# Air-operated surface-mount diaphragm valve with "open" signal

**Who and why**
Builders of semiconductor gas panels need a normally closed on/off valve for ultra-pure gas. The panel's controller must know that it has really opened.

**Fits into**
- 1.125 in surface-mount block (SEMI F86): flange 28.4 mm square, 6.6 mm thick; four M4 screws on a 21.74 mm square; centre inlet, outlet 7.75 mm off; 4.6 mm ports; C-seal recesses 7.4 x 0.6 mm.
- Neighbours stand at 28.575 mm pitch. Only pilot connection and cable may overhang the flange, and the fitter must be able to aim them to any side.
- Pilot tube 1/8 in, air at 60 to 90 psi (4.1 to 6.2 bar).
- Panel input: 24 V DC, about 10 mA, through a two-pole latching SL connector, 2.54 mm pitch; +24 V on pole 1.

**Duty**
- Nitrogen, argon, silane, NF3; vacuum to 150 psi (10.3 bar); panel proof test 15 bar; -10 to 60 C.
- Shuts by itself when air is lost.
- Nothing in the gas that sheds, outgasses or traps gas.

**Targets**
- Flow: Cv 0.25 or more.
- Helium leak to the room: 1e-9 mbar l/s or less.
- Gas passages in the body: Ra 0.25 um or smoother.
- Life: one million cycles.
- Height 110 mm or less, without the cable; mass 200 g or less.
- Cable at least 70 mm long.
- Mounting screws driven from above with an ordinary straight hex key.
- Signal device replaceable without opening the gas path.

**Business**
- 5,000 a year.
- Factory cost 120 US dollars or less, signal device included.
- We are a fluid-component maker with general machining, presswork and a clean assembly room. Outside suppliers cover moulding, casting, sheet metal, springs, heat treatment, plating and catalogue parts.

# The design

## What the brief turns into

The hard case for shutting is 10.3 bar in both ports: gas lifts the diaphragms while springs alone hold the seat. The hard case for opening is 60 psi (0.414 MPa) against those springs. The actuator must do both inside a 28.4 mm square.

## Keeping the gas clean

1. **Free domes, not a diaphragm tied to the stem.** A tied one can be pulled open, but needs a hole or a weld in the gas. Two plain domes spring back by themselves. A crowned button pushes them down on a seat round the centre port. When they spring back, gas crosses the seat into a ring-shaped well and leaves by the side port.

2. **Two plies of 0.08 mm.** Bending stiffness goes with thickness cubed, so two plies have a quarter of the stiffness of one 0.16 mm sheet. Both are of a cobalt-chromium-nickel alloy. Strip of stainless spring steel 301 costs less, but its estimated fatigue sum would be 0.89 of the limit, and a crack would let silane into the room, where it can ignite. The alloy is stronger and about as stiff, so the estimated peak stress stays near 665 MPa at full pressure. Its own fatigue sum has still to be worked out, from the strip maker's figures.

3. **A PCTFE seat, staked into a 316L body.** The land runs from 6.0 to 6.9 mm across, 9.4 mm2. A soft seat closes at a pressure that springs of this size can give. With the domes about 0.5 mm clear, the ring passage is π x 6 x 0.5, about 9 mm2. The 3.5 mm outlet drilling has 9.6 mm2.

4. **Inside the valve, the diaphragms' rim is the only seal to the room.** A 17-4PH holder clamps it between 17.2 and 18.0 mm across. The housing screws in by M20x1 at 12 N m, giving about 12 / (0.12 x 0.020) = 5 kN, or 230 MPa on that land. The housing touches the holder only on a greased pad 10.4 mm across. The pad has about half the land's mean radius, so it slips first and the foils are not twisted.

## Enough force inside the flange

5. **Springs: 340 N shut, 356 N open.** At 10.3 bar the diaphragms push back with an estimated 135 N and the O-rings take about 50 N. That leaves 155 N, or 16 MPa on the seat. Without gas the seat carries up to 340 / 9.4 = 36 MPa, near PCTFE's compressive yield: its creep up to 60 C must be worked out, and the land widened if it sinks. One spring at the outer spring's stress would need 2.8 mm wire: the same 4.5 coils are then 12.6 mm solid, and only 11.9 mm is there when open. Two nested springs of opposite hand, solid at 10.4 and 10 mm, fit.

6. **Three pistons in line.** One 25 mm piston with a 7 mm rod has 452 mm2 and gives 187 N at 60 psi; two give 374 N. Neither will do. Bores of 22, 23.5 and 25 mm add up to 342 + 395 + 452 = 1,189 mm2, or 492 N. Break-out with springs 10% strong is estimated at 374 + 100 = 474 N.

7. **A 28 mm housing, at the price of key access.** A straight 3 mm key needs a housing of about 27 mm. Taking 1 mm off each bore leaves 447 N, below break-out. A fourth stage would recover it, but costs 9 mm of height, a piston, a divider and three O-rings. The cost aim decided for three stages and a ball-end key, but the brief wants a straight one: the housing must shrink to 27 mm over its label and take the fourth stage, at 96.5 + 9 = 105.5 mm height. Bores, springs, ring load and the break-out force with three more O-rings have to be worked out again.

8. **One O-ring per disc.** Pistons and dividers are 3.6 mm thick: a 2 mm groove and two 0.8 mm lands. A second ring adds 2.8 mm to each of five discs and takes the valve to 110.5 mm.

9. **Air goes down the middle.** It enters between two O-rings on the upper rod and runs through all three pistons. Slots across the tops of the lower two rods and a cross hole in the stem let it out below each disc. No outside pipes are needed. Dividers keep pressure off the backs of the lower two pistons, and the spaces below the dividers breathe through side holes.

10. **Aluminium 6061-T6 for the actuator.** The housing holds about 8.3 cm3. In steel it would add 8.3 x 5.2 = 43 g and bring the 160 g valve to 203 g. At 6.2 bar the middle piston's rod passes (342 + 395) x 0.62 = 457 N of air force, and up to about 135 N from the gas under the button; its groove section of 10.2 mm2 sees 592 / 10.2 = 58 MPa in compression, against a yield strength of about 240 MPa.

## Knowing that it is open, and aiming the air line

11. **The stop is in the actuator, not at the sensor.** A shim on the upper piston meets the cap after 0.6 mm. Shims in 0.05 mm steps take up the scatter of the stacked lengths.

12. **An M8 inductive sensor looks at a 430 steel target on the rod.** A microswitch would add a plunger that the rod strikes at every stroke. Here the gap goes from 1.1 mm shut to 0.5 mm open, without contact. The sensor screws into the cap, so it comes off with its lead while the gas path stays closed.

13. **The cap turns under its retaining ring.** The elbow can therefore be turned all round, and swivels too. Beside an equal valve it must reach less than 18.6 mm from the axis: a lower elbow has to be found, perhaps barbed instead of push-in. Even then two neighbours cannot aim at each other: each elbow would have only 28.575 / 2 = 14.3 mm. That stays open: the buyer must be asked whether facing elbows can be ruled out. With air at 6.2 bar and gas at 10.3 bar the ring has to hold up to 0.62 x 1,189 + 135 = 872 N, about 23 MPa on the groove's edge; the ring's own rating must be had from its maker. Sensor and lead turn with the cap, so it is aimed before plugging in.

## Making 5,000 a year

- **Body, seat, button, holder, housing, pistons, dividers, target and cap:** turned from bar. At this volume no casting or moulding tool is needed. Sliding and sealing diameters are cut in one chucking where they must be true to each other.
- **Body:** also milled for ports and screw-head flutes, then lapped, polished and electropolished.
- **Housing:** vents are drilled before boring, so the bores cut their burrs away; then nickel plated.
- **Pistons, dividers and cap:** anodised.
- **Diaphragms:** blanked and crowned from strip, age-hardened in vacuum and electropolished.
- **Springs:** coiled, with ground ends.
- **Label:** die-cut film.
- **Bought:** ten NBR O-rings, retaining ring, shim, elbow, sensor, nuts, sleeves and plug.

## Putting it together from the gas side up

1. Put the seat in the body and stake the lip.
2. Lay in both diaphragms, button and holder.
3. Grease pad and thread; screw in the empty housing to 12 N m.
4. Load lower piston, lower divider, middle piston, divider and upper piston with its target. The bores widen upward, so each O-ring passes freely to its own.
5. Press the column on the seat, measure it and choose the shim. Fit shim, rod O-rings and springs.
6. Lay the retaining ring on the cap, then screw in the elbow, which the ring cannot pass. Press the cap down and wind the ring into its groove.
7. Finish and test the sensor lead at a separate bench. Screw in the sensor, set it and lock both nuts.
8. Test with helium, apply the label and bag.

## Verdict on the brief

| Target | Verdict |
|---|---|
| Mounting interface | Met: flange, ports, seal recesses and screw square as given |
| Footprint | Met: 28.2 mm over the label, inside the 28.4 mm flange; only elbow and cable overhang |
| Aiming to any side | Missed at some angles: the cap turns all round before the lead is plugged in, but the elbow reaches 21 mm from the axis and cannot point straight at an equal valve, whose boss begins at 18.6 mm; only friction, about 0.7 N m, holds the setting |
| Height 110 mm | Met: 96.5 mm, or 105.5 mm with the fourth stage |
| Mass 200 g | Met: about 160 g |
| Cable 70 mm | Met: 82.5 mm from barrel to plug |
| Panel connector and pilot tube | Met: SL plug with +24 V on pole 1; elbow for 1/8 in |
| Straight hex key | Missed: the housing overlaps its path by about 0.4 mm; a ball-end key is needed |
| Sensor replaceable | Met: it unscrews from the cap, outside the gas path |
| "Open" signal | To be tested: the sensor sees the upper piston rise, not the domes, and its face sits 6 mm deep in the aluminium cap, which can shift its switching point |
| Shuts without air | Springs do it; seat tightness to be tested |
| Opens at 60 psi | To be tested: 492 N against an estimated 474 N is a narrow margin |
| Cv 0.25 | To be tested; about 0.3 expected |
| Leak, 15 bar proof, temperature range | To be tested |
| Clean gas path, Ra 0.25 um | No coil spring, thread, rubber or grease in the gas; 316L, PCTFE and the cobalt alloy are usual with all four gases; finish to be measured, and outgassing of the PCTFE seat and its pocket to be tested |
| One million cycles | To be tested |
| 120 dollars | Not costed yet, to be done before release; bar turning and catalogue parts serve it, the diaphragms' alloy and the fourth stage of item 7 work against it |

The weakest points are the diaphragms. Their fatigue sum is not worked out yet, and under vacuum they lift the button with only 3 to 6 N; whether that opens the valve fully must be tested. The sensor is sure of only about 0.6 mm on this small target, against a 0.5 mm gap, so each one is set by hand.

The model that follows has none of the changes in items 7 and 13 yet; they must be made, and valves run past a million cycles without a crack in a diaphragm, before its release.

design.py (build123d, millimetres) builds the pieces and their assembly, and ends with product, the parts list, where each made piece names the folder of its shop programs. Its other words: bodies: what moves as one, the first standing still; joins: how the copies of a body hold; joints: a tree, each at 0 in the pose drawn; after: joints that move first; holds_by: the pair that keeps a setting, or hand, or load; lifted: off the floor for this move; flexible: thin and springy; stops: copies that meet at the end of a range; springs: their two ends; cables: drawn only; order: each copy with the way it comes from, and how far; show: about six seconds of the product at work; stands: false if it is held, hung or bolted down; mounted: what a wall, door or bench holds; set: formed after fitting; bends: pressed aside as the other moves; part_of: the larger machine; in_place: wound, tied or threaded where it sits; yearly: how many are made in a year; spec: the ratings, loads, sizes and flows of such a product; harnesses: wires and cables with their ends, holds and runs, cut to length.

FILE: design.py
"""Normally closed, air-operated 1.125 in surface-mount diaphragm valve with a position sensor."""
import math

from build123d import *


LIFT = 0.6  # set by the shim on the upper piston
PLAY = 0.1  # on the diameter, off whatever slides
EDGE, ARRIS = 0.3, 0.1  # broken edges, and those that must keep their face
LEAD, LEAD_L = 0.25, 0.8  # lead-in of a bore that an O-ring enters, a side and long
CORD, GLAND, GROOVE_W = 1.6, 1.44, 2  # O-ring cord, depth of its gland (10% squeeze), width of its groove
ROD_RING, LOWER_RING, MIDDLE_RING, UPPER_RING = 4.1, 19.1, 20.1, 22.1  # O-rings, inside; fitted with PFPE grease
VENT_D, VENT_DEEP = 1, 3.5

# Body, from its sealing face: 1.125 in surface mount, two ports, C-seal (SEMI F86)
FLANGE, FLANGE_T = 28.4, 6.6
BOLTS, BOLT_D = 21.74, 4.4  # square of the holes for M4
PORT_D, PORT_OFF, PORT_DEEP = 4.6, 7.75, 3.5
SEAL_D, SEAL_DEEP = 7.4, 0.6  # C-seal counterbores
TEST_W, TEST_DEEP = 1, 0.3  # groove that leads helium from the edge to both C-seals
CUP_D, CUP_TOP = 25, 18
FLUTE_D = 7.5  # room for the screw heads
NOSE_D, NOSE_PITCH = 20, 1  # M20x1
RELIEF_OVER, RELIEF_W = 0.2, 1.6  # relief behind an inside thread
PILOT_D, LEDGE, LEDGE_R = 18.6, 8, 0.2  # centres the diaphragms on their ledge, whose edge is rounded
WELL_IN, WELL_OUT, WELL_FLOOR, WELL_R = 8.8, 16.4, 6, 0.5  # ring-shaped well round the seat
OUTLET_D, OUTLET_END = 3.5, 2  # from the well down into the side port
OUTLET_OFF = (WELL_IN + WELL_OUT) / 4
LIP_H = 0.7  # lip that is staked over the seat

# Seat, diaphragms, button and its holder
SEAT_D, SEAT_H, SEAT_CHAMFER = 7.8, 2, 0.2  # its top is level with the ledge
SEAT_SIDE, SEAT_SLOPE, SEAT_EDGE = 0.8, 20, 0.7  # straight side, cone above it, edge of the bore
DIAPHRAGM_D, FOIL, PLIES = PILOT_D - PLAY, 0.08, 2
DOME_D, DOME_H, DOME_BLEND = 17.2, 0.55, 1.5  # the free dome, and the radius into its flat rim
BUTTON_D, BUTTON_HEAD, BUTTON_R, BUTTON_L = 10, 2, 0.8, 8.5
CROWN_R = 42  # at full gas pressure the diaphragms lie on the crown, clear of its edge, and see 670 MPa at most
GUIDE_D = 4  # the button's guide
HOLDER_T, HOLDER_BOSS_D, HOLDER_H = 3.5, 14, 7.3
PAD_D = 10.4  # the housing bears only on this greased pad, at half the land's radius, so it slips there and twists no diaphragm
HOLDER_POCKET_D, HOLDER_POCKET, HOLDER_SLOPE, HOLDER_BLEND = BUTTON_D + 0.4, 2.9, 13, 1
HOLDER_VENT, HOLDER_VENT_DEEP = 2.2, 4.5
CLAMP_W = 0.4  # land that seals the diaphragms' rim, well back from the ledge's edge: 5 kN and 230 MPa with the housing at 12 N m

# Housing, from the end of its nose
HOUSING_D, NOSE_L, HOUSING_L = 28, 9, 49
NECK_D = 18
NOSE_THREAD_L, NOSE_CHAMFER = 5.8, 0.7
FLATS, FLATS_H, FLATS_TURN = 25, 4, 135  # spanner flats
SOCKET_D, SOCKET_DEEP = HOLDER_BOSS_D + 0.2, 3.5  # takes the holder's boss
ROD_BORE, FLOOR = 7, 10.6  # for the stem and all rods
LOWER_BORE, MIDDLE_BORE, UPPER_BORE = 22, 23.5, 25  # each O-ring passes freely down to its own bore
VENT_BAND = 0.5  # relief under each shoulder, where the vent comes in clear of the O-rings
MOUTH_D, MOUTH_AT = 25.4, 35  # pilots the cap
RING_D, RING_GROOVE_W, RING_LIP = 26.4, 0.7, 1.3  # groove of the cap's retaining ring, and the rim above it
LABEL_AT, LABEL_H, LABEL_T, LABEL_WRAP = 45.5, 14.5, 0.1, 350

# Three pistons, each from the underside of its disc, and two dividers, which the air presses on their shoulders
ROD_D = ROD_BORE - PLAY
PISTON_T, DIVIDER_T = 3.6, 3.6
PISTON_GAP, HEADROOM = 0.6, LIFT + 0.6  # under and over each disc when shut: the springs' force goes to the seat
STAGE = PISTON_GAP + PISTON_T + HEADROOM + DIVIDER_T
STEM_SEAL, DIVIDER_SEAL = -4.3, 6.7  # O-rings on the stem, and on the rods that pass the dividers
LOWER_AIR_D, CROSS_D, CROSS_AT = 2, 1.2, -0.8  # air passage of the lower and middle pistons, and its way out under the lower
AIR_SLOT_W = 1.5  # across a rod's end, lets the air out under the next piston
UPPER_BOSS_D, ROD_SEALS = 13.2, (19.6, 29.6)
UPPER_AIR_D, UPPER_AIR_DEEP, ROD_AIR_D, FEED_D = 2.5, 18, 2.05, 1.5  # air passages of the upper piston
TARGET_D, TARGET_T, SLOT_W, SLOT_DEEP = 6.5, 1.2, 1, 0.5
SHANK_D, SHANK_PITCH, SHANK_L, SHANK_TAP_L = 2.5, 0.45, 4.5, 5.3  # the target's M2.5
SHANK_RELIEF_D, SHANK_RELIEF_W = 1.9, 0.9

# Two nested springs of opposite hand, ends ground: 340 N shut, 356 N open
# At 150 psi in both ports the diaphragms push back with 135 N; less 50 N for the greased O-rings, the seat keeps 155 N, or 16 MPa
SPRING_D, SPRING_WIRE, SPRING_COILS, SPRING_FREE = 23, 2.3, 2.5, 26.9
INNER_D, INNER_WIRE, INNER_COILS, INNER_FREE = 17.6, 2, 3, 23.3

# Cap, from the level of the housing's rim; it turns under its retaining ring, to aim the air port
BOSS_D, BOSS_H, BOSS_FLAT = 20, 21.5, 8
CAP_D, CAP_T, SKIRT_L = MOUTH_D - PLAY, 1.8, 3.5  # flange, and the skirt under it
POCKET_D, CAP_VENT = SPRING_D + 0.6, 9  # spring pocket, and its vent's distance from the axis
AIR_D, AIR_PITCH, AIR_AT = 4.83, 0.794, 4.5  # air port
GALLERY_D, GALLERY_W = 8, 5.2  # keeps the O-ring off the port's edge
SENSOR_D, SENSOR_PITCH, SENSOR_THREAD_L = 8, 1, 9.5  # M8x1

# Bought parts
SENSOR_OUT = 14
SENSOR_L, SENSOR_GAP = 20, 0.5  # gap to the target when open: half the sensor's range
NUT_AF, NUT_T, NUT_TURN = 13, 4, 20
RING_T, RING_B, RING_WRAP = 0.6, 2, 340
SHIM_D, SHIM_T = 13, 0.5  # made up in steps of 0.05 to give the lift
STUD_AF, STUD_H, STUD_RING_D, STUD_RING = 7, 5, 6.8, 0.7
STUD_L, SWIVEL_D, SWIVEL_H, ELBOW_BORE = 3.5, 4, 7.5, 2
ELBOW_D, ELBOW_H, ELBOW_AXIS, ELBOW_NECK_D = 7.4, 12.3, 8.9, 6.6
ARM_D, ARM_FROM, ARM_TO, COLLAR_D, COLLAR_T, TUBE_D = 8.2, 3.8, 12, 6.8, 1.2, 3.2
SWIVEL = 119  # each way, until the arm meets the housing
PLUG_W, PLUG_T, PLUG_L, PLUG_BACK_W, PLUG_BACK_L = 6.6, 4, 13.5, 5.6, 3.5
PLUG_PITCH, LATCH_OUT, LATCH_RAIL, LATCH_T = 2.54, 2.4, 1, 1.2
CAVITY_W, CRIMP_W, CRIMP_L = 1.6, 1.2, 4.5  # a pin's cavity, and its crimps on strands and insulation

# The sensor's lead, with places measured along it from the barrel
LEAD_D, SLEEVE_D, SHRINK_D = 2.4, 3.8, 3.4
MARKER_L, MARKER_AT, BOWED_AT = 30, 5.5, 38.5
SHRINK_L, SHRINK_AT = 6, 69.2
JACKET_L, CORES_L = 71.5, 11  # from the barrel into the shrink tube, and on from there to the plug
CORE, SENSOR_AMPS = "AWG26", 0.01  # the cores' size, and what a 24 V input draws through them
CORES = [("+24V", "1", "brown"), ("VALVE_OPEN", "2", "blue")]  # net, pole and colour of a two-wire switch (IEC 60947-5-2)

# The stack, shut, as heights over the sealing face
SEAT_AT = LEDGE - SEAT_H
HOLDER_AT = LEDGE + PLIES * FOIL
CROWN_SAG = CROWN_R - math.sqrt(CROWN_R**2 - (PORT_D / 2 + SEAT_EDGE) ** 2)  # into the seat's mouth
BUTTON_AT = HOLDER_AT - CROWN_SAG
HOUSING_AT = HOLDER_AT + HOLDER_H - SOCKET_DEEP
LOWER_AT, MIDDLE_AT, UPPER_AT = (HOUSING_AT + FLOOR + PISTON_GAP + i * STAGE for i in range(3))
CAP_AT = HOUSING_AT + HOUSING_L
SENSOR_AT = CAP_AT + BOSS_H + SENSOR_OUT - SENSOR_L

# Sizes that follow, each in its piece's own heights
SHOULDERS = [FLOOR + i * STAGE - DIVIDER_T for i in (1, 2)]
CAP_TOP = -RING_LIP - RING_T
ROOF = CAP_TOP - CAP_T
SKIRT_END = ROOF - SKIRT_L
STEM_L = LOWER_AT - BUTTON_AT - BUTTON_L
UPPER_L = SENSOR_AT - SENSOR_GAP - LIFT - TARGET_T - UPPER_AT
SPRING_L = CAP_AT + ROOF - UPPER_AT - PISTON_T
UPPER_BOSS_TOP = PISTON_T + SPRING_L - LIFT - SHIM_T  # the shim meets the cap when open
FEED_AT = CAP_AT + AIR_AT - LIFT / 2 - UPPER_AT
LIP_ROOT = SEAT_AT + SEAT_SIDE
CLAMP_CHAMFER = (DIAPHRAGM_D - DOME_D) / 2 - CLAMP_W
HOLDER_CONE_D = DOME_D - 2 * HOLDER_BLEND * math.tan(math.radians(HOLDER_SLOPE / 2))
HOLDER_CONE = (HOLDER_CONE_D - HOLDER_POCKET_D) / 2 * math.tan(math.radians(HOLDER_SLOPE))
SEAT_LAND_D = SEAT_D - 2 * (SEAT_H - SEAT_SIDE) * math.tan(math.radians(SEAT_SLOPE))

AXIS_Z = FLANGE / 2
PLUG_AT, PLUG_TURN, PLUG_ROLL = (-42, 147.6, 3.5), 216, -30
LEAD_DROOP, LEAD_R = 14, 12  # the lead lies in a plane through the axis that falls toward the plug; its tightest bend is 5 diameters
LEAD_LEGS, BOW_R, BOW = [(10, 14), (22, 34)], 70, 28  # each straight with the bend after it, then the bow toward the plug

UP = (Align.CENTER, Align.CENTER, Align.MIN)
CUT = Mode.SUBTRACT


def disc(d, low, high, mode=Mode.ADD):
    with Locations((0, 0, low)):
        Cylinder(d / 2, high - low, align=UP, mode=mode)


def rim(piece, d, z):
    """The circular edges of diameter d at height z."""
    return [e for e in piece.edges().filter_by(GeomType.CIRCLE) if abs(2 * e.radius - d) < 1e-3 and abs(e.arc_center.Z - z) < 1e-3]


def drilled(d, start, way, depth):
    """A drilled hole with its 118 degree point."""
    with Locations(Plane(start, z_dir=way)):
        Cylinder(d / 2, depth, align=UP, mode=CUT)
        with Locations((0, 0, depth)):
            Cone(d / 2, 0, 0.3 * d, align=UP, mode=CUT)


def lead_in(d, z, way=-1):
    """The taper at the mouth of a bore that runs from z along way."""
    with Locations(Plane((0, 0, z), z_dir=(0, 0, way))):
        Cone(d / 2 + LEAD, d / 2, LEAD_L, align=UP, mode=CUT)


def o_ring_groove(bore, z):
    disc(bore, z - GROOVE_W / 2, z + GROOVE_W / 2, CUT)
    disc(bore - 2 * GLAND, z - GROOVE_W / 2, z + GROOVE_W / 2)


def make_body(staked=True):
    lean = LIP_H * math.tan(math.radians(SEAT_SLOPE)) if staked else 0
    with BuildPart() as body:
        Box(FLANGE, FLANGE, FLANGE_T, align=UP)
        chamfer(body.edges().filter_by(Axis.Z), EDGE)
        chamfer(body.faces().sort_by(Axis.Z)[0].edges(), EDGE)
        disc(CUP_D, FLANGE_T, CUP_TOP)
        chamfer(rim(body, CUP_D, CUP_TOP), EDGE)
        with GridLocations(BOLTS, BOLTS, 2, 2):
            disc(FLUTE_D, FLANGE_T, CUP_TOP, CUT)
            disc(BOLT_D, 0, FLANGE_T, CUT)
        disc(NOSE_D, HOUSING_AT, CUP_TOP, CUT)
        disc(NOSE_D + RELIEF_OVER, HOUSING_AT - RELIEF_W, HOUSING_AT, CUT)
        disc(PILOT_D, LEDGE, CUP_TOP, CUT)
        disc(WELL_OUT, WELL_FLOOR, LEDGE, CUT)
        disc(WELL_IN, WELL_FLOOR, LIP_ROOT)
        fillet(rim(body, WELL_IN, WELL_FLOOR) + rim(body, WELL_OUT, WELL_FLOOR), WELL_R)
        fillet(rim(body, WELL_OUT, LEDGE), LEDGE_R)
        disc(SEAT_D, SEAT_AT, LIP_ROOT, CUT)
        with BuildSketch(Plane.XZ):  # the lip stands upright until the seat is in
            Polygon((SEAT_D / 2, LIP_ROOT), (WELL_IN / 2, LIP_ROOT), (WELL_IN / 2 - lean, LIP_ROOT + LIP_H), (SEAT_D / 2 - lean, LIP_ROOT + LIP_H), align=None)
        revolve(axis=Axis.Z)
        with Locations((0, 0), (PORT_OFF, 0)):
            disc(SEAL_D, 0, SEAL_DEEP, CUT)
        Box(FLANGE / 2, TEST_W, TEST_DEEP, align=(Align.MIN, Align.CENTER, Align.MIN), mode=CUT)
        disc(PORT_D, 0, SEAT_AT, CUT)  # inlet
        drilled(PORT_D, (PORT_OFF, 0, 0), (0, 0, 1), PORT_DEEP)  # outlet
        drilled(OUTLET_D, (OUTLET_OFF, 0, LEDGE), (0, 0, -1), LEDGE - OUTLET_END)
        drilled(VENT_D, (0, CUP_D / 2, HOUSING_AT - RELIEF_W / 2), (0, -1, 0), VENT_DEEP)  # sniffer hole
    return body.part


def make_seat():
    with BuildPart() as seat:
        disc(SEAT_D, 0, SEAT_SIDE)
        with Locations((0, 0, SEAT_SIDE)):
            Cone(SEAT_D / 2, SEAT_LAND_D / 2, SEAT_H - SEAT_SIDE, align=UP)
        Hole(PORT_D / 2)
        chamfer(rim(seat, PORT_D, SEAT_H), SEAT_EDGE)
        chamfer(rim(seat, SEAT_D, 0), SEAT_CHAMFER)
    return seat.part


def make_diaphragm(low=0, high=FOIL):
    slope = 2 * math.atan(2 * DOME_H / DOME_D)
    with BuildPart() as diaphragm:
        with BuildSketch(Plane.XZ):
            with BuildLine():
                for z in (low, high):
                    Line((DIAPHRAGM_D / 2, z), (DOME_D / 2, z))
                    toe = (DOME_D / 2 - DOME_BLEND * math.sin(slope), z + DOME_BLEND * (1 - math.cos(slope)))
                    TangentArc((DOME_D / 2, z), toe, tangent=(-1, 0))
                    TangentArc((0, z + DOME_H), toe, tangent=(1, 0))
                Line((0, low + DOME_H), (0, high + DOME_H))
                Line((DIAPHRAGM_D / 2, low), (DIAPHRAGM_D / 2, high))
            make_face()
        revolve(axis=Axis.Z)
    return diaphragm.part


def make_button():
    with BuildPart() as button:
        disc(BUTTON_D, 0, BUTTON_HEAD)
        with Locations((0, 0, CROWN_R)):
            Sphere(CROWN_R, mode=Mode.INTERSECT)
        fillet(rim(button, BUTTON_D, CROWN_R - math.sqrt(CROWN_R**2 - BUTTON_D**2 / 4)), BUTTON_R)
        disc(GUIDE_D - PLAY, BUTTON_HEAD, BUTTON_L)
        chamfer(rim(button, BUTTON_D, BUTTON_HEAD) + rim(button, GUIDE_D - PLAY, BUTTON_L), EDGE)
    return button.part


def make_button_holder():
    with BuildPart() as holder:
        disc(DIAPHRAGM_D, 0, HOLDER_T)
        disc(HOLDER_BOSS_D, HOLDER_T, HOLDER_H)
        chamfer(rim(holder, HOLDER_BOSS_D, HOLDER_H), (HOLDER_BOSS_D - PAD_D) / 2)
        chamfer(rim(holder, DIAPHRAGM_D, HOLDER_T), EDGE)
        chamfer(rim(holder, DIAPHRAGM_D, 0), CLAMP_CHAMFER)
        Cone(HOLDER_CONE_D / 2, HOLDER_POCKET_D / 2, HOLDER_CONE, align=UP, mode=CUT)  # clears the dome
        fillet(rim(holder, HOLDER_CONE_D, 0), HOLDER_BLEND)
        disc(HOLDER_POCKET_D, 0, HOLDER_POCKET, CUT)
        disc(GUIDE_D, 0, HOLDER_H, CUT)
        drilled(VENT_D, (0, DIAPHRAGM_D / 2, HOLDER_VENT), (0, -1, 0), HOLDER_VENT_DEEP)  # vents the diaphragms' back
    return holder.part


def make_housing():
    with BuildPart() as housing:
        disc(NOSE_D, 0, NOSE_THREAD_L)
        disc(NECK_D, NOSE_THREAD_L, NOSE_L)
        disc(HOUSING_D, NOSE_L, HOUSING_L)
        chamfer(rim(housing, NOSE_D, 0), NOSE_CHAMFER)
        chamfer(rim(housing, HOUSING_D, NOSE_L) + rim(housing, HOUSING_D, HOUSING_L), EDGE)
        with BuildSketch(Plane.XY.offset(NOSE_L)):
            with PolarLocations(FLATS / 2, 2):
                Rectangle(HOUSING_D, HOUSING_D, align=(Align.MIN, Align.CENTER))
        extrude(amount=FLATS_H, mode=CUT)
        disc(SOCKET_D, 0, SOCKET_DEEP, CUT)
        chamfer(rim(housing, SOCKET_D, 0), EDGE)
        disc(ROD_BORE, 0, FLOOR, CUT)
        lead_in(ROD_BORE, FLOOR)
        for bore, z in zip((LOWER_BORE, MIDDLE_BORE, UPPER_BORE), (FLOOR, *SHOULDERS)):
            disc(bore, z, HOUSING_L, CUT)
        for bore, z in zip((LOWER_BORE, MIDDLE_BORE), SHOULDERS):
            disc(bore + 2 * LEAD, z - VENT_BAND, z, CUT)
            lead_in(bore, z - VENT_BAND)
            drilled(VENT_D, (HOUSING_D / 2, 0, z), (-1, 0, 0), VENT_DEEP)
        with Locations((0, 0, MOUTH_AT - LEAD_L)):
            Cone(UPPER_BORE / 2, MOUTH_D / 2, LEAD_L, align=UP, mode=CUT)
        disc(MOUTH_D, MOUTH_AT, HOUSING_L, CUT)
        chamfer(rim(housing, MOUTH_D, HOUSING_L), EDGE)
        disc(RING_D, HOUSING_L - RING_LIP - RING_GROOVE_W, HOUSING_L - RING_LIP, CUT)
    return housing.part


def stage_piston(bore):
    """A disc, and the rod that reaches through the divider to the next piston."""
    d = bore - PLAY
    with BuildPart(mode=Mode.PRIVATE) as piston:
        disc(d, 0, PISTON_T)
        disc(ROD_D, PISTON_T, STAGE)
        chamfer(rim(piston, d, 0) + rim(piston, d, PISTON_T), ARRIS)
        chamfer(rim(piston, ROD_D, STAGE), EDGE)
        o_ring_groove(bore, PISTON_T / 2)
        o_ring_groove(ROD_BORE, DIVIDER_SEAL)
        with Locations((0, 0, STAGE - PISTON_GAP)):
            Box(ROD_BORE, AIR_SLOT_W, PISTON_GAP, align=UP, mode=CUT)
    return piston.part


def make_lower_piston():
    with BuildPart() as piston:
        add(stage_piston(LOWER_BORE))
        disc(ROD_D, -STEM_L, 0)
        chamfer(rim(piston, ROD_D, -STEM_L), EDGE)
        o_ring_groove(ROD_BORE, STEM_SEAL)
        drilled(LOWER_AIR_D, (0, 0, STAGE), (0, 0, -1), STAGE - CROSS_AT + CROSS_D)
        drilled(CROSS_D, (ROD_D / 2, 0, CROSS_AT), (-1, 0, 0), ROD_D / 2)
    return piston.part


def make_middle_piston():
    with BuildPart() as piston:
        add(stage_piston(MIDDLE_BORE))
        Hole(LOWER_AIR_D / 2)
    return piston.part


def make_divider(bore=UPPER_BORE):
    d = bore - PLAY
    with BuildPart() as divider:
        disc(d, 0, DIVIDER_T)
        chamfer(rim(divider, d, 0), ARRIS)
        o_ring_groove(bore, DIVIDER_T / 2)
        disc(ROD_BORE, 0, DIVIDER_T, CUT)
        lead_in(ROD_BORE, 0, 1)
    return divider.part


def make_lower_divider():
    return make_divider(MIDDLE_BORE)


def make_upper_piston():
    d = UPPER_BORE - PLAY
    with BuildPart() as piston:
        disc(d, 0, PISTON_T)
        disc(UPPER_BOSS_D, PISTON_T, UPPER_BOSS_TOP)  # centres the inner spring
        disc(ROD_D, UPPER_BOSS_TOP, UPPER_L)
        chamfer(rim(piston, d, 0) + rim(piston, d, PISTON_T), ARRIS)
        chamfer(rim(piston, UPPER_BOSS_D, UPPER_BOSS_TOP) + rim(piston, ROD_D, UPPER_L), EDGE)
        o_ring_groove(UPPER_BORE, PISTON_T / 2)
        for z in ROD_SEALS:
            o_ring_groove(ROD_BORE, z)
        drilled(UPPER_AIR_D, (0, 0, 0), (0, 0, 1), UPPER_AIR_DEEP)
        disc(ROD_AIR_D, UPPER_AIR_DEEP, UPPER_L, CUT)
        disc(SHANK_D, UPPER_L - SHANK_TAP_L, UPPER_L, CUT)
        drilled(FEED_D, (-ROD_D / 2, 0, FEED_AT), (1, 0, 0), ROD_D / 2)
    return piston.part


def make_target():
    """Steel for the sensor to see; its shank plugs the rod's air passage."""
    with BuildPart() as target:
        disc(TARGET_D, 0, TARGET_T)
        disc(SHANK_RELIEF_D, -SHANK_RELIEF_W, 0)
        disc(SHANK_D, -SHANK_L, -SHANK_RELIEF_W)
        chamfer(rim(target, SHANK_D, -SHANK_L), EDGE)
        with Locations((0, 0, TARGET_T - SLOT_DEEP)):
            Box(TARGET_D, SLOT_W, SLOT_DEEP, align=UP, mode=CUT)
    return target.part


def make_spring(d=SPRING_D, wire=SPRING_WIRE):
    with BuildPart() as spring:
        disc(d, 0, SPRING_L)
        Hole(d / 2 - wire)
    return spring.part


def make_inner_spring():
    return make_spring(INNER_D, INNER_WIRE)


def make_cap():
    with BuildPart() as cap:
        disc(CAP_D, SKIRT_END, CAP_TOP)
        disc(BOSS_D, CAP_TOP, BOSS_H)
        chamfer(rim(cap, CAP_D, SKIRT_END) + rim(cap, BOSS_D, BOSS_H), EDGE)
        with Locations((-BOSS_FLAT, 0, CAP_TOP)):  # the elbow seals on this flat, and an 18 mm spanner turns the cap by it
            Box(CAP_D, CAP_D, BOSS_H - CAP_TOP, align=(Align.MAX, Align.CENTER, Align.MIN), mode=CUT)
        disc(POCKET_D, SKIRT_END, ROOF, CUT)
        with Locations((-CAP_VENT, 0)):
            disc(VENT_D, ROOF, CAP_TOP, CUT)
        disc(ROD_BORE, ROOF, BOSS_H, CUT)
        lead_in(ROD_BORE, ROOF, 1)
        disc(GALLERY_D, AIR_AT - GALLERY_W / 2, AIR_AT + GALLERY_W / 2, CUT)
        lead_in(ROD_BORE, AIR_AT + GALLERY_W / 2, 1)
        disc(SENSOR_D, BOSS_H - SENSOR_THREAD_L, BOSS_H, CUT)
        with Locations(Plane.YZ.offset(-BOSS_FLAT).shift_origin((-BOSS_FLAT, 0, AIR_AT))):
            disc(AIR_D, 0, BOSS_FLAT, CUT)
    return cap.part


def make_label():
    with BuildPart() as label:
        with BuildSketch(Plane.XZ):
            with Locations((HOUSING_D / 2, 0)):
                Rectangle(LABEL_T, LABEL_H, align=Align.MIN)
        revolve(axis=Axis.Z, revolution_arc=LABEL_WRAP)
    return label.part


def make_o_ring(bore):
    """The ring that seals in that bore, as it sits on the root of its groove."""
    with BuildPart() as ring:
        Torus(bore / 2 - GLAND + CORD / 2, CORD / 2)
    return ring.part


def make_retaining_ring():
    with BuildPart() as ring:
        with BuildSketch(Plane.XZ):
            with Locations((RING_D / 2 - RING_B, 0)):
                Rectangle(RING_B, RING_T, align=Align.MIN)
        revolve(axis=Axis.Z, revolution_arc=RING_WRAP)
    return ring.part


def make_shim():
    with BuildPart() as shim:
        disc(SHIM_D, 0, SHIM_T)
        Hole(ROD_BORE / 2)
    return shim.part


def hexagon(af, low, high):
    """A hexagon with its corners turned off at 30 degrees on both faces."""
    rise = 0.06 * af
    with BuildPart(mode=Mode.PRIVATE) as prism:
        with BuildSketch(Plane.XZ):
            Polygon((0, low), (0.49 * af, low), (0.6 * af, low + rise), (0.6 * af, high - rise), (0.49 * af, high), (0, high), align=None)
        revolve(axis=Axis.Z)
        with BuildSketch(Plane.XY.offset(low)):
            RegularPolygon(af / 2, 6, major_radius=False)
        extrude(amount=high - low, mode=Mode.INTERSECT)
    return prism.part


def make_lock_nut():
    with BuildPart() as nut:
        add(hexagon(NUT_AF, 0, NUT_T))
        Hole(SENSOR_D / 2)
    return nut.part


def make_sensor():
    with BuildPart() as sensor:
        disc(SENSOR_D, 0, SENSOR_L)
        chamfer(sensor.edges().filter_by(GeomType.CIRCLE), 0.6 * SENSOR_PITCH)
    return sensor.part


def make_elbow_stud():
    with BuildPart() as stud:
        add(hexagon(STUD_AF, STUD_RING, STUD_H - STUD_RING))
        disc(STUD_RING_D, 0, STUD_H)  # the gasket under the hexagon is one with the stud
        disc(AIR_D, -STUD_L, 0)
        chamfer(rim(stud, AIR_D, -STUD_L), 0.6 * AIR_PITCH)
        disc(SWIVEL_D, STUD_H, SWIVEL_H)
        Hole(ELBOW_BORE / 2)
    return stud.part


def make_elbow_body():
    with BuildPart() as elbow:
        disc(ELBOW_D, STUD_H, ELBOW_H)
        fillet(rim(elbow, ELBOW_D, ELBOW_H), 2)
        with BuildSketch(Plane.XY.offset(ELBOW_AXIS)) as arm:
            Polygon((0, 0), (ARM_TO, 0), (ARM_TO, ARM_D / 2), (ARM_FROM + 1, ARM_D / 2), (ARM_FROM, ELBOW_NECK_D / 2), (0, ELBOW_NECK_D / 2), align=None)
            fillet(arm.vertices().group_by(Axis.Y)[-1], 0.8)
        revolve(axis=Axis((0, 0, ELBOW_AXIS), (1, 0, 0)))
        disc(SWIVEL_D + PLAY, STUD_H, SWIVEL_H, CUT)
        disc(ELBOW_BORE, STUD_H, ELBOW_AXIS + ELBOW_BORE / 2, CUT)
        with Locations(Plane((0, 0, ELBOW_AXIS), z_dir=(1, 0, 0))):
            disc(COLLAR_D, ARM_TO, ARM_TO + COLLAR_T)  # release collar, one with the body
            disc(ELBOW_BORE - PLAY, 0, ARM_FROM, CUT)
            disc(TUBE_D, ARM_FROM, ARM_TO + COLLAR_T, CUT)  # for 1/8 in tube
    return elbow.part


def make_plug():
    """Its wires enter at the origin; its mouth looks along x, and takes a two-pole SL 2.54 socket housing."""
    back = (Align.MIN, Align.CENTER, Align.CENTER)
    with BuildPart() as plug:
        Box(PLUG_BACK_L, PLUG_BACK_W, PLUG_T - 0.6, align=back)
        with Locations((PLUG_BACK_L, 0, 0)):
            Box(PLUG_L - PLUG_BACK_L, PLUG_W, PLUG_T, align=back)
        with BuildSketch(Plane.XY.offset(PLUG_T / 2 - LATCH_T)) as latch:  # the mate's latch catches in this bridge
            with Locations(((PLUG_L + PLUG_BACK_L) / 2, PLUG_W / 2)):
                Rectangle(PLUG_L - PLUG_BACK_L, LATCH_OUT, align=(Align.CENTER, Align.MIN))
                chamfer(latch.vertices().group_by(Axis.Y)[-1].sort_by(Axis.X)[0], LATCH_RAIL)
                Rectangle(PLUG_L - PLUG_BACK_L - 3 * LATCH_RAIL, LATCH_OUT - LATCH_RAIL, align=(Align.CENTER, Align.MIN), mode=CUT)
        extrude(amount=LATCH_T)
        with Locations((0, PLUG_PITCH / 2, PLUG_T / 2 - LATCH_T + 0.4)):  # tab of the contact lock
            Box(3.5, 2, 0.8, align=(Align.MAX, Align.CENTER, Align.CENTER))
        with Locations((PLUG_BACK_L + 2, 0, 0)):
            Box(PLUG_L, PLUG_W - 1, PLUG_T - 1.2, align=back, mode=CUT)
            with GridLocations(0, PLUG_PITCH, 1, 2):
                Box(6, 0.64, 0.64, align=back)  # pins
        with GridLocations(0, PLUG_PITCH, 1, 2):
            Box(CRIMP_L, CAVITY_W, CAVITY_W, align=back, mode=CUT)
            Box(CRIMP_L, CRIMP_W, CRIMP_W, align=back)
    return plug.part


def lead_line():
    """The lead's centre line, which leaves the sensor along x."""
    with BuildLine(mode=Mode.PRIVATE) as lead:
        end, way = Vector(), Vector(1, 0)
        for length, turn in LEAD_LEGS:
            bend = JernArc(Line(end, end + way * length) @ 1, way, LEAD_R, turn)
            end, way = bend @ 1, bend % 1
        JernArc(end, way, BOW_R, BOW)
    return lead.wire()


def make_sleeve(d, start, length):
    """A sleeve shrunk on that stretch of the lead."""
    path = LEAD_LINE.trim(start / LEAD_LINE.length, (start + length) / LEAD_LINE.length)
    with BuildPart() as sleeve:
        with BuildSketch(Plane((0, 0, 0), x_dir=(0, 0, 1), z_dir=path % 0)):
            Circle(d / 2)
            Circle(LEAD_D / 2, mode=CUT)
        sweep(path=Pos(-(path @ 0)) * path)
    return sleeve.part


def at(height, turn=0):
    """The place on the valve's axis at that height over the sealing face."""
    return Pos(0, height, AXIS_Z) * Rot(-90, 0, 0) * Rot(0, 0, turn)


def spot(height, x=0):
    return [x, height, AXIS_Z]


def thread(male, d, pitch, start, end):
    return {"male": male, "d": d, "pitch": pitch, "from": start, "to": end}


def lead_at(length):
    """The place so far along the lead."""
    return LEAD_START * Pos(LEAD_LINE @ (length / LEAD_LINE.length))


def on_lead(length):
    """That point, and the way that the lead runs there."""
    return {"at": lead_at(length).position, "along": (LEAD_START * LEAD_LINE) % (length / LEAD_LINE.length)}


LEAD_LINE = lead_line()
LEAD_START = Pos(spot(SENSOR_AT + SENSOR_L)) * Rot(0, -LEAD_DROOP, 90)
MARKER_MID, BOWED_MID = MARKER_AT + MARKER_L / 2, BOWED_AT + MARKER_L / 2
ELBOW = Plane(spot(CAP_AT + AIR_AT, -BOSS_FLAT), x_dir=(0, 1, 0), z_dir=(-1, 0, 0)).location
PLUG = Pos(PLUG_AT) * Rot(0, 0, PLUG_TURN) * Rot(PLUG_ROLL, 0, 0)

if __name__ == "__main__":
    diaphragm, nut = make_diaphragm(), make_lock_nut()
    rod_ring, middle_ring, upper_ring = (make_o_ring(bore) for bore in (ROD_BORE, MIDDLE_BORE, UPPER_BORE))
    lower_divider_at, divider_at = (HOUSING_AT + z for z in SHOULDERS)
    rod_seals = [LOWER_AT + STEM_SEAL, LOWER_AT + DIVIDER_SEAL, MIDDLE_AT + DIVIDER_SEAL, *(UPPER_AT + z for z in ROD_SEALS)]
    assembly = Compound(children=[
        at(0) * make_body(),  # Body-1
        at(SEAT_AT) * make_seat(),  # Seat-1
        *[at(LEDGE + i * FOIL) * diaphragm for i in range(PLIES)],  # Diaphragm
        at(BUTTON_AT) * make_button(),  # Button-1
        at(HOLDER_AT) * make_button_holder(),  # Button holder-1
        at(HOUSING_AT, FLATS_TURN) * make_housing(),  # Housing-1
        at(LOWER_AT) * make_lower_piston(),  # Lower piston-1
        at(lower_divider_at) * make_lower_divider(),  # Lower divider-1
        at(MIDDLE_AT) * make_middle_piston(),  # Middle piston-1
        at(divider_at) * make_divider(),  # Divider-1
        at(UPPER_AT) * make_upper_piston(),  # Upper piston-1
        at(UPPER_AT + UPPER_BOSS_TOP) * make_shim(),  # Shim-1
        at(UPPER_AT + UPPER_L) * make_target(),  # Target-1
        at(UPPER_AT + PISTON_T) * make_spring(),  # Spring-1
        at(UPPER_AT + PISTON_T) * make_inner_spring(),  # Inner spring-1
        at(CAP_AT) * make_cap(),  # Cap-1
        at(CAP_AT + CAP_TOP, 90) * make_retaining_ring(),  # Retaining ring-1
        *[at(z) * rod_ring for z in rod_seals],  # Rod O-ring
        at(LOWER_AT + PISTON_T / 2) * make_o_ring(LOWER_BORE),  # Lower O-ring-1
        *[at(z) * middle_ring for z in (lower_divider_at + DIVIDER_T / 2, MIDDLE_AT + PISTON_T / 2)],  # Middle O-ring
        *[at(z) * upper_ring for z in (divider_at + DIVIDER_T / 2, UPPER_AT + PISTON_T / 2)],  # Upper O-ring
        at(LABEL_AT, 90) * make_label(),  # Label-1
        ELBOW * make_elbow_stud(),  # Elbow stud-1
        ELBOW * make_elbow_body(),  # Elbow body-1
        at(SENSOR_AT) * make_sensor(),  # Sensor-1
        *[at(CAP_AT + BOSS_H + i * NUT_T, NUT_TURN) * nut for i in range(2)],  # Lock nut
        lead_at(MARKER_AT) * make_sleeve(SLEEVE_D, MARKER_AT, MARKER_L),  # Marker sleeve-1
        lead_at(BOWED_AT) * make_sleeve(SLEEVE_D, BOWED_AT, MARKER_L),  # Bowed marker sleeve-1
        lead_at(SHRINK_AT) * make_sleeve(SHRINK_D, SHRINK_AT, SHRINK_L),  # Shrink tube-1
        PLUG * make_plug(),  # Plug-1
    ])

OUT, IN = [0, 1, 0], [0, -1, 0]
GAS_BAR, AIR_BAR = 10.3, 6.2  # 150 psi and 90 psi
ALUMINIUM, ELBOW_NAME = "aluminium 6061-T6", "push-in elbow 10-32 UNF, 1/8 in tube, swivelling, 10 bar"
SLEEVES = ["Marker sleeve-1", "Bowed marker sleeve-1", "Shrink tube-1"]
product = {
    "name": "Pneumatic surface-mount diaphragm valve",
    "part_of": "gas panel",
    "yearly": 5000,
    "pieces": {
        "Body": {"folder": "body", "material": "stainless steel 316L", "finish": "polished stainless steel", "set": True,
                 "threads": [thread(False, NOSE_D, NOSE_PITCH, [0, 0, CUP_TOP], [0, 0, HOUSING_AT])]},
        "Seat": {"folder": "seat", "material": "PCTFE", "finish": "white plastic"},
        "Diaphragm": {"folder": "diaphragm", "material": "cobalt-chromium-nickel alloy", "finish": "polished stainless steel", "flexible": True},
        "Button": {"folder": "button", "material": "stainless steel 304", "finish": "stainless steel"},
        "Button holder": {"folder": "button_holder", "material": "stainless steel 17-4PH", "finish": "stainless steel"},
        "Housing": {"folder": "housing", "material": ALUMINIUM, "finish": "nickel", "threads": [thread(True, NOSE_D, NOSE_PITCH, [0, 0, 0], [0, 0, NOSE_THREAD_L])]},
        "Lower piston": {"folder": "lower_piston", "material": ALUMINIUM, "finish": "anodised aluminium"},
        "Lower divider": {"folder": "lower_divider", "material": ALUMINIUM, "finish": "anodised aluminium"},
        "Middle piston": {"folder": "middle_piston", "material": ALUMINIUM, "finish": "anodised aluminium"},
        "Divider": {"folder": "divider", "material": ALUMINIUM, "finish": "anodised aluminium"},
        "Upper piston": {"folder": "upper_piston", "material": ALUMINIUM, "finish": "anodised aluminium",
                         "threads": [thread(False, SHANK_D, SHANK_PITCH, [0, 0, UPPER_L], [0, 0, UPPER_L - SHANK_TAP_L])]},
        "Target": {"folder": "target", "material": "stainless steel 430", "finish": "stainless steel",
                   "threads": [thread(True, SHANK_D, SHANK_PITCH, [0, 0, -SHANK_L], [0, 0, -SHANK_RELIEF_W])]},
        "Spring": {"folder": "spring", "material": "spring steel", "finish": "blackened steel"},  # phosphated
        "Inner spring": {"folder": "inner_spring", "material": "spring steel", "finish": "blackened steel"},
        "Cap": {"folder": "cap", "material": ALUMINIUM, "finish": "#0a58b0 anodised aluminium",
                "threads": [thread(False, SENSOR_D, SENSOR_PITCH, [0, 0, BOSS_H], [0, 0, BOSS_H - SENSOR_THREAD_L]),
                            thread(False, AIR_D, AIR_PITCH, [-BOSS_FLAT, 0, AIR_AT], [-GALLERY_D / 2, 0, AIR_AT])]},
        "Label": {"folder": "label", "material": "PET", "finish": "white plastic", "flexible": True},
        "Rod O-ring": {"bought": f"ORING {ROD_RING:g}x{CORD}", "material": "rubber NBR"},
        "Lower O-ring": {"bought": f"ORING {LOWER_RING:g}x{CORD}", "material": "rubber NBR"},
        "Middle O-ring": {"bought": f"ORING {MIDDLE_RING:g}x{CORD}", "material": "rubber NBR"},
        "Upper O-ring": {"bought": f"ORING {UPPER_RING:g}x{CORD}", "material": "rubber NBR"},
        "Retaining ring": {"bought": "spiral retaining ring for a 1 in bore, single turn, 0.6 x 2, groove 26.4 x 0.7", "material": "stainless spring steel 301", "finish": "stainless steel", "grams": 0.7},
        "Shim": {"bought": "shim ring 7 x 13 x 0.5, steel, DIN 988", "material": "steel strip, cold rolled", "finish": "steel", "grams": 0.4},
        "Elbow stud": {"bought": ELBOW_NAME, "material": "brass", "finish": "nickel", "grams": 2,
                       "threads": [thread(True, AIR_D, AIR_PITCH, [0, 0, 0], [0, 0, -STUD_L])]},
        "Elbow body": {"bought": ELBOW_NAME, "material": "pbt", "finish": "black plastic", "grams": 1},
        "Sensor": {"bought": "inductive sensor M8x1 x 20, flush, 1 mm, two-wire 24 V 0.2 W, with potted lead", "material": "brass, nickel plated", "finish": "nickel", "grams": 5,
                   "threads": [thread(True, SENSOR_D, SENSOR_PITCH, [0, 0, 0], [0, 0, SENSOR_L])]},
        "Lock nut": {"bought": "thin nut M8x1, ISO 8675", "material": "brass", "finish": "nickel", "grams": 3,
                     "threads": [thread(False, SENSOR_D, SENSOR_PITCH, [0, 0, 0], [0, 0, NUT_T])]},
        "Marker sleeve": {"bought": f"heat-shrink marker sleeve 4.8 x {MARKER_L}", "material": "polyolefin", "finish": "white plastic", "grams": 0.2},
        "Bowed marker sleeve": {"bought": f"heat-shrink marker sleeve 4.8 x {MARKER_L}", "material": "polyolefin", "finish": "white plastic", "grams": 0.2},
        "Shrink tube": {"bought": f"heat-shrink tube 4.8 x {SHRINK_L}, 3:1, adhesive-lined", "material": "polyolefin", "finish": "dark grey plastic", "grams": 0.1},
        "Plug": {"bought": "latching crimp plug, SL type, 2 poles, 2.54 mm pitch, 3 A, gold-plated pins for AWG24-30", "material": "nylon", "finish": "black plastic", "grams": 0.6},
    },
    "bodies": {"frame": ["Body-1"],
               # the lead hangs on the sensor alone and turns with the cap, which is aimed before the plug is mated
               "cap": ["Cap-1", "Elbow stud-1", "Sensor-1", "Lock nut-1", "Lock nut-2", *SLEEVES, "Plug-1"], "elbow": ["Elbow body-1"],
               # pistons and button are not joined: the springs and the domes press them into one column
               "stem": ["Upper piston-1", "Middle piston-1", "Lower piston-1", "Button-1", "Target-1", "Shim-1",
                        "Lower O-ring-1", "Middle O-ring-2", "Upper O-ring-2", *(f"Rod O-ring-{i}" for i in range(1, 6))]},
    "joins": [["Body-1", "Seat-1", "stake"], ["Label-1", "Housing-1", "glue"], ["Retaining ring-1", "Housing-1", "snap"],
              ["Target-1", "Upper piston-1", "glue"]],  # anaerobic sealant in the thread and under the head
    "joints": [{"name": "lift", "type": "slide", "on": "frame", "moves": "stem", "at": spot(LOWER_AT), "axis": OUT, "range": [0, LIFT]},
               # the springs press the cap against its ring, where it holds with about 0.7 N m
               {"name": "aim", "type": "hinge", "on": "frame", "moves": "cap", "at": spot(CAP_AT + ROOF), "axis": OUT, "holds_by": ["Cap-1", "Retaining ring-1"], "lifted": True},
               {"name": "swivel", "type": "hinge", "on": "cap", "moves": "elbow", "at": ELBOW.position, "axis": [1, 0, 0], "range": [-SWIVEL, SWIVEL], "holds_by": ["Elbow body-1", "Elbow stud-1"]}],
    "stops": [{"joint": "lift", "at": 0, "between": ["Button-1", "Seat-1"]},  # with both diaphragms between them, the lower one sealing
              {"joint": "lift", "at": LIFT, "between": ["Shim-1", "Cap-1"]}],
    "springs": [{"copy": copy, "from": ["stem", spot(UPPER_AT + PISTON_T)], "to": ["cap", spot(CAP_AT + ROOF)]} for copy in ("Spring-1", "Inner spring-1")],
    "bends": [["Diaphragm-1", "Button-1"], ["Diaphragm-2", "Button-1"]],
    "harnesses": [{  # the sensor's own cable, cut short; the gas panel gives the 24 V, the input and the mating socket
        "name": "Sensor lead", "after": "Plug-1",
        "ends": {"sensor": {"on": "Sensor-1", "by": "lead", "at": LEAD_START.position, "out": OUT},  # the barrel's potting takes the pull
                 "strip": {"on": "Shrink tube-1", "by": "strip", **on_lead(JACKET_L)},  # the tube's adhesive ties the cores to the jacket's end
                 "plug": {"on": "Plug-1", "drawn": "Plug-1", "by": "SL 2", "at": PLUG_AT, "out": -Plane(PLUG).x_dir, "row": -Plane(PLUG).y_dir}},  # pole 1 is beside the latch
        "holds": {"marker": {"by": "Marker sleeve-1", **on_lead(MARKER_MID)},  # both are shrunk tight on the jacket, and hang on it
                  "bowed marker": {"by": "Bowed marker sleeve-1", **on_lead(BOWED_MID)}},
        "runs": [["sensor", MARKER_MID, "marker", BOWED_MID - MARKER_MID, "bowed marker", JACKET_L - BOWED_MID, "strip"],
                 ["strip", CORES_L, lead_at(SHRINK_AT + SHRINK_L).position, "plug"]],
        "cables": [{"kind": f"2x{CORE} blue PVC sensor cable", "d": LEAD_D, "from": "sensor", "to": "strip",
                    "cores": [[net, pole, pole, colour, SENSOR_AMPS] for net, pole, colour in CORES]}],
        "wires": [[net, f"strip.{pole}", f"plug.{pole}", f"{CORE} {colour}", SENSOR_AMPS] for net, pole, colour in CORES],
    }],
    "order": [
        {"put": ["Body-1"]},
        *({"put": [copy], "from": OUT, "travel": 20} for copy in ("Seat-1", "Diaphragm-1", "Diaphragm-2", "Button-1", "Button holder-1")),  # the lip is staked before the diaphragms go in
        {"put": ["Housing-1"], "from": OUT, "travel": 15},  # empty, to 12 N m, with its thread and the holder's pad greased
        {"group": "lower piston", "steps": [  # every O-ring and bore is greased
            {"put": ["Lower piston-1"]},
            {"put": ["Rod O-ring-1"], "from": IN, "travel": 10},
            {"put": ["Rod O-ring-2", "Lower O-ring-1"], "from": OUT, "travel": 15}]},
        {"put": ["@lower piston"], "from": OUT, "travel": 50},
        {"group": "lower divider", "steps": [{"put": ["Lower divider-1"]}, {"put": ["Middle O-ring-1"], "from": OUT, "travel": 10}]},
        {"put": ["@lower divider"], "from": OUT, "travel": 35},
        {"group": "middle piston", "steps": [{"put": ["Middle piston-1"]}, {"put": ["Rod O-ring-3", "Middle O-ring-2"], "from": OUT, "travel": 15}]},
        {"put": ["@middle piston"], "from": OUT, "travel": 35},
        {"group": "divider", "steps": [{"put": ["Divider-1"]}, {"put": ["Upper O-ring-1"], "from": OUT, "travel": 10}]},
        {"put": ["@divider"], "from": OUT, "travel": 30},
        {"group": "upper piston", "steps": [
            {"put": ["Upper piston-1"]},
            {"put": ["Target-1"], "from": OUT, "travel": 10},
            {"put": ["Upper O-ring-2"], "from": IN, "travel": 10}]},
        {"put": ["@upper piston"], "from": OUT, "travel": 25},
        # the column is pressed on the seat with the springs' force, and its height to the ring's groove gives the shim
        *({"put": [copy], "from": OUT, "travel": 35} for copy in ("Shim-1", "Rod O-ring-4", "Rod O-ring-5", "Inner spring-1", "Spring-1")),
        {"group": "cap", "steps": [
            {"put": ["Cap-1"]},
            {"put": ["Retaining ring-1"], "from": OUT, "travel": 25},
            {"put": ["Elbow stud-1", "Elbow body-1"], "from": [-1, 0, 0], "travel": 15}]},
        {"put": ["@cap"], "from": OUT, "travel": 25},  # a press holds it down while the ring is wound into its groove
        {"group": "sensor", "steps": [  # the lead is finished and tested at the bench, so no hot air or cut strand comes near the clean valve
            {"put": ["Sensor-1"]},
            *({"put": [copy], "in_place": "threaded"} for copy in SLEEVES),  # slid on before the pins are crimped, and shrunk once the plug is on
            {"put": ["Plug-1"], "from": Plane(PLUG).x_dir, "travel": 15},  # both pins click in from its back
            {"put": ["Lock nut-2"], "from": IN, "travel": 20},
            {"put": ["Lock nut-1"], "from": IN, "travel": 15}]},
        {"put": ["@sensor"], "from": OUT, "travel": 15},  # the free lead turns with the barrel
        {"put": ["Label-1"], "in_place": "wound"},  # stuck on in one wrap
    ],
    "show": [{"move": {"aim": 45, "swivel": 60}, "seconds": 1},
             {"move": {"lift": LIFT}, "seconds": 1}, {"move": {"lift": LIFT}, "seconds": 2}, {"move": {"lift": 0}, "seconds": 1}, {"move": {"aim": 0, "swivel": 0}, "seconds": 1}],
    "stands": False,
    "mounted": ["Body-1"],
    "spec": {
        "mates": [["Body-1", "surface mount 1.125 part", spot(0), IN], ["Elbow body-1", "push-in socket for 1/8 in air line"], ["Plug-1", "latching connector SL, 2 poles at 2.54"]],
        "vacuum": ["Body-1"], "mbar": 1e-6, "bake_c": 60, "grams": 160,
        "wetted": ["Body-1", "Seat-1", "Diaphragm-1"], "meets": ["N2", "Ar", "SiH4", "NF3"], "bar": GAS_BAR, "range_c": [-10, 60], "volts": 24, "watts": 0.2,
        "loads": [{"in": "Body-1", "bar": GAS_BAR}, {"in": "Housing-1", "bar": AIR_BAR}],
        "flows": [{"of": "nitrogen", "bar": GAS_BAR, "in": spot(1), "out": spot(1, PORT_OFF), "open": {"lift": LIFT}, "shut": {"lift": 0}, "bore": 3.5},
                  {"of": "air", "bar": AIR_BAR, "in": (ELBOW * Pos(ARM_TO, 0, ELBOW_AXIS)).position, "out": spot(LOWER_AT - PISTON_GAP / 2, LOWER_BORE / 3)}],
        "work": [{"drive": "lift", "by": "fluid", "out": "lift", "travel": LIFT, "rated": 492}],  # 1189 mm2 at 60 psi, against 356 N of springs and 50 N of seals (100 N at break-out)
    },
}
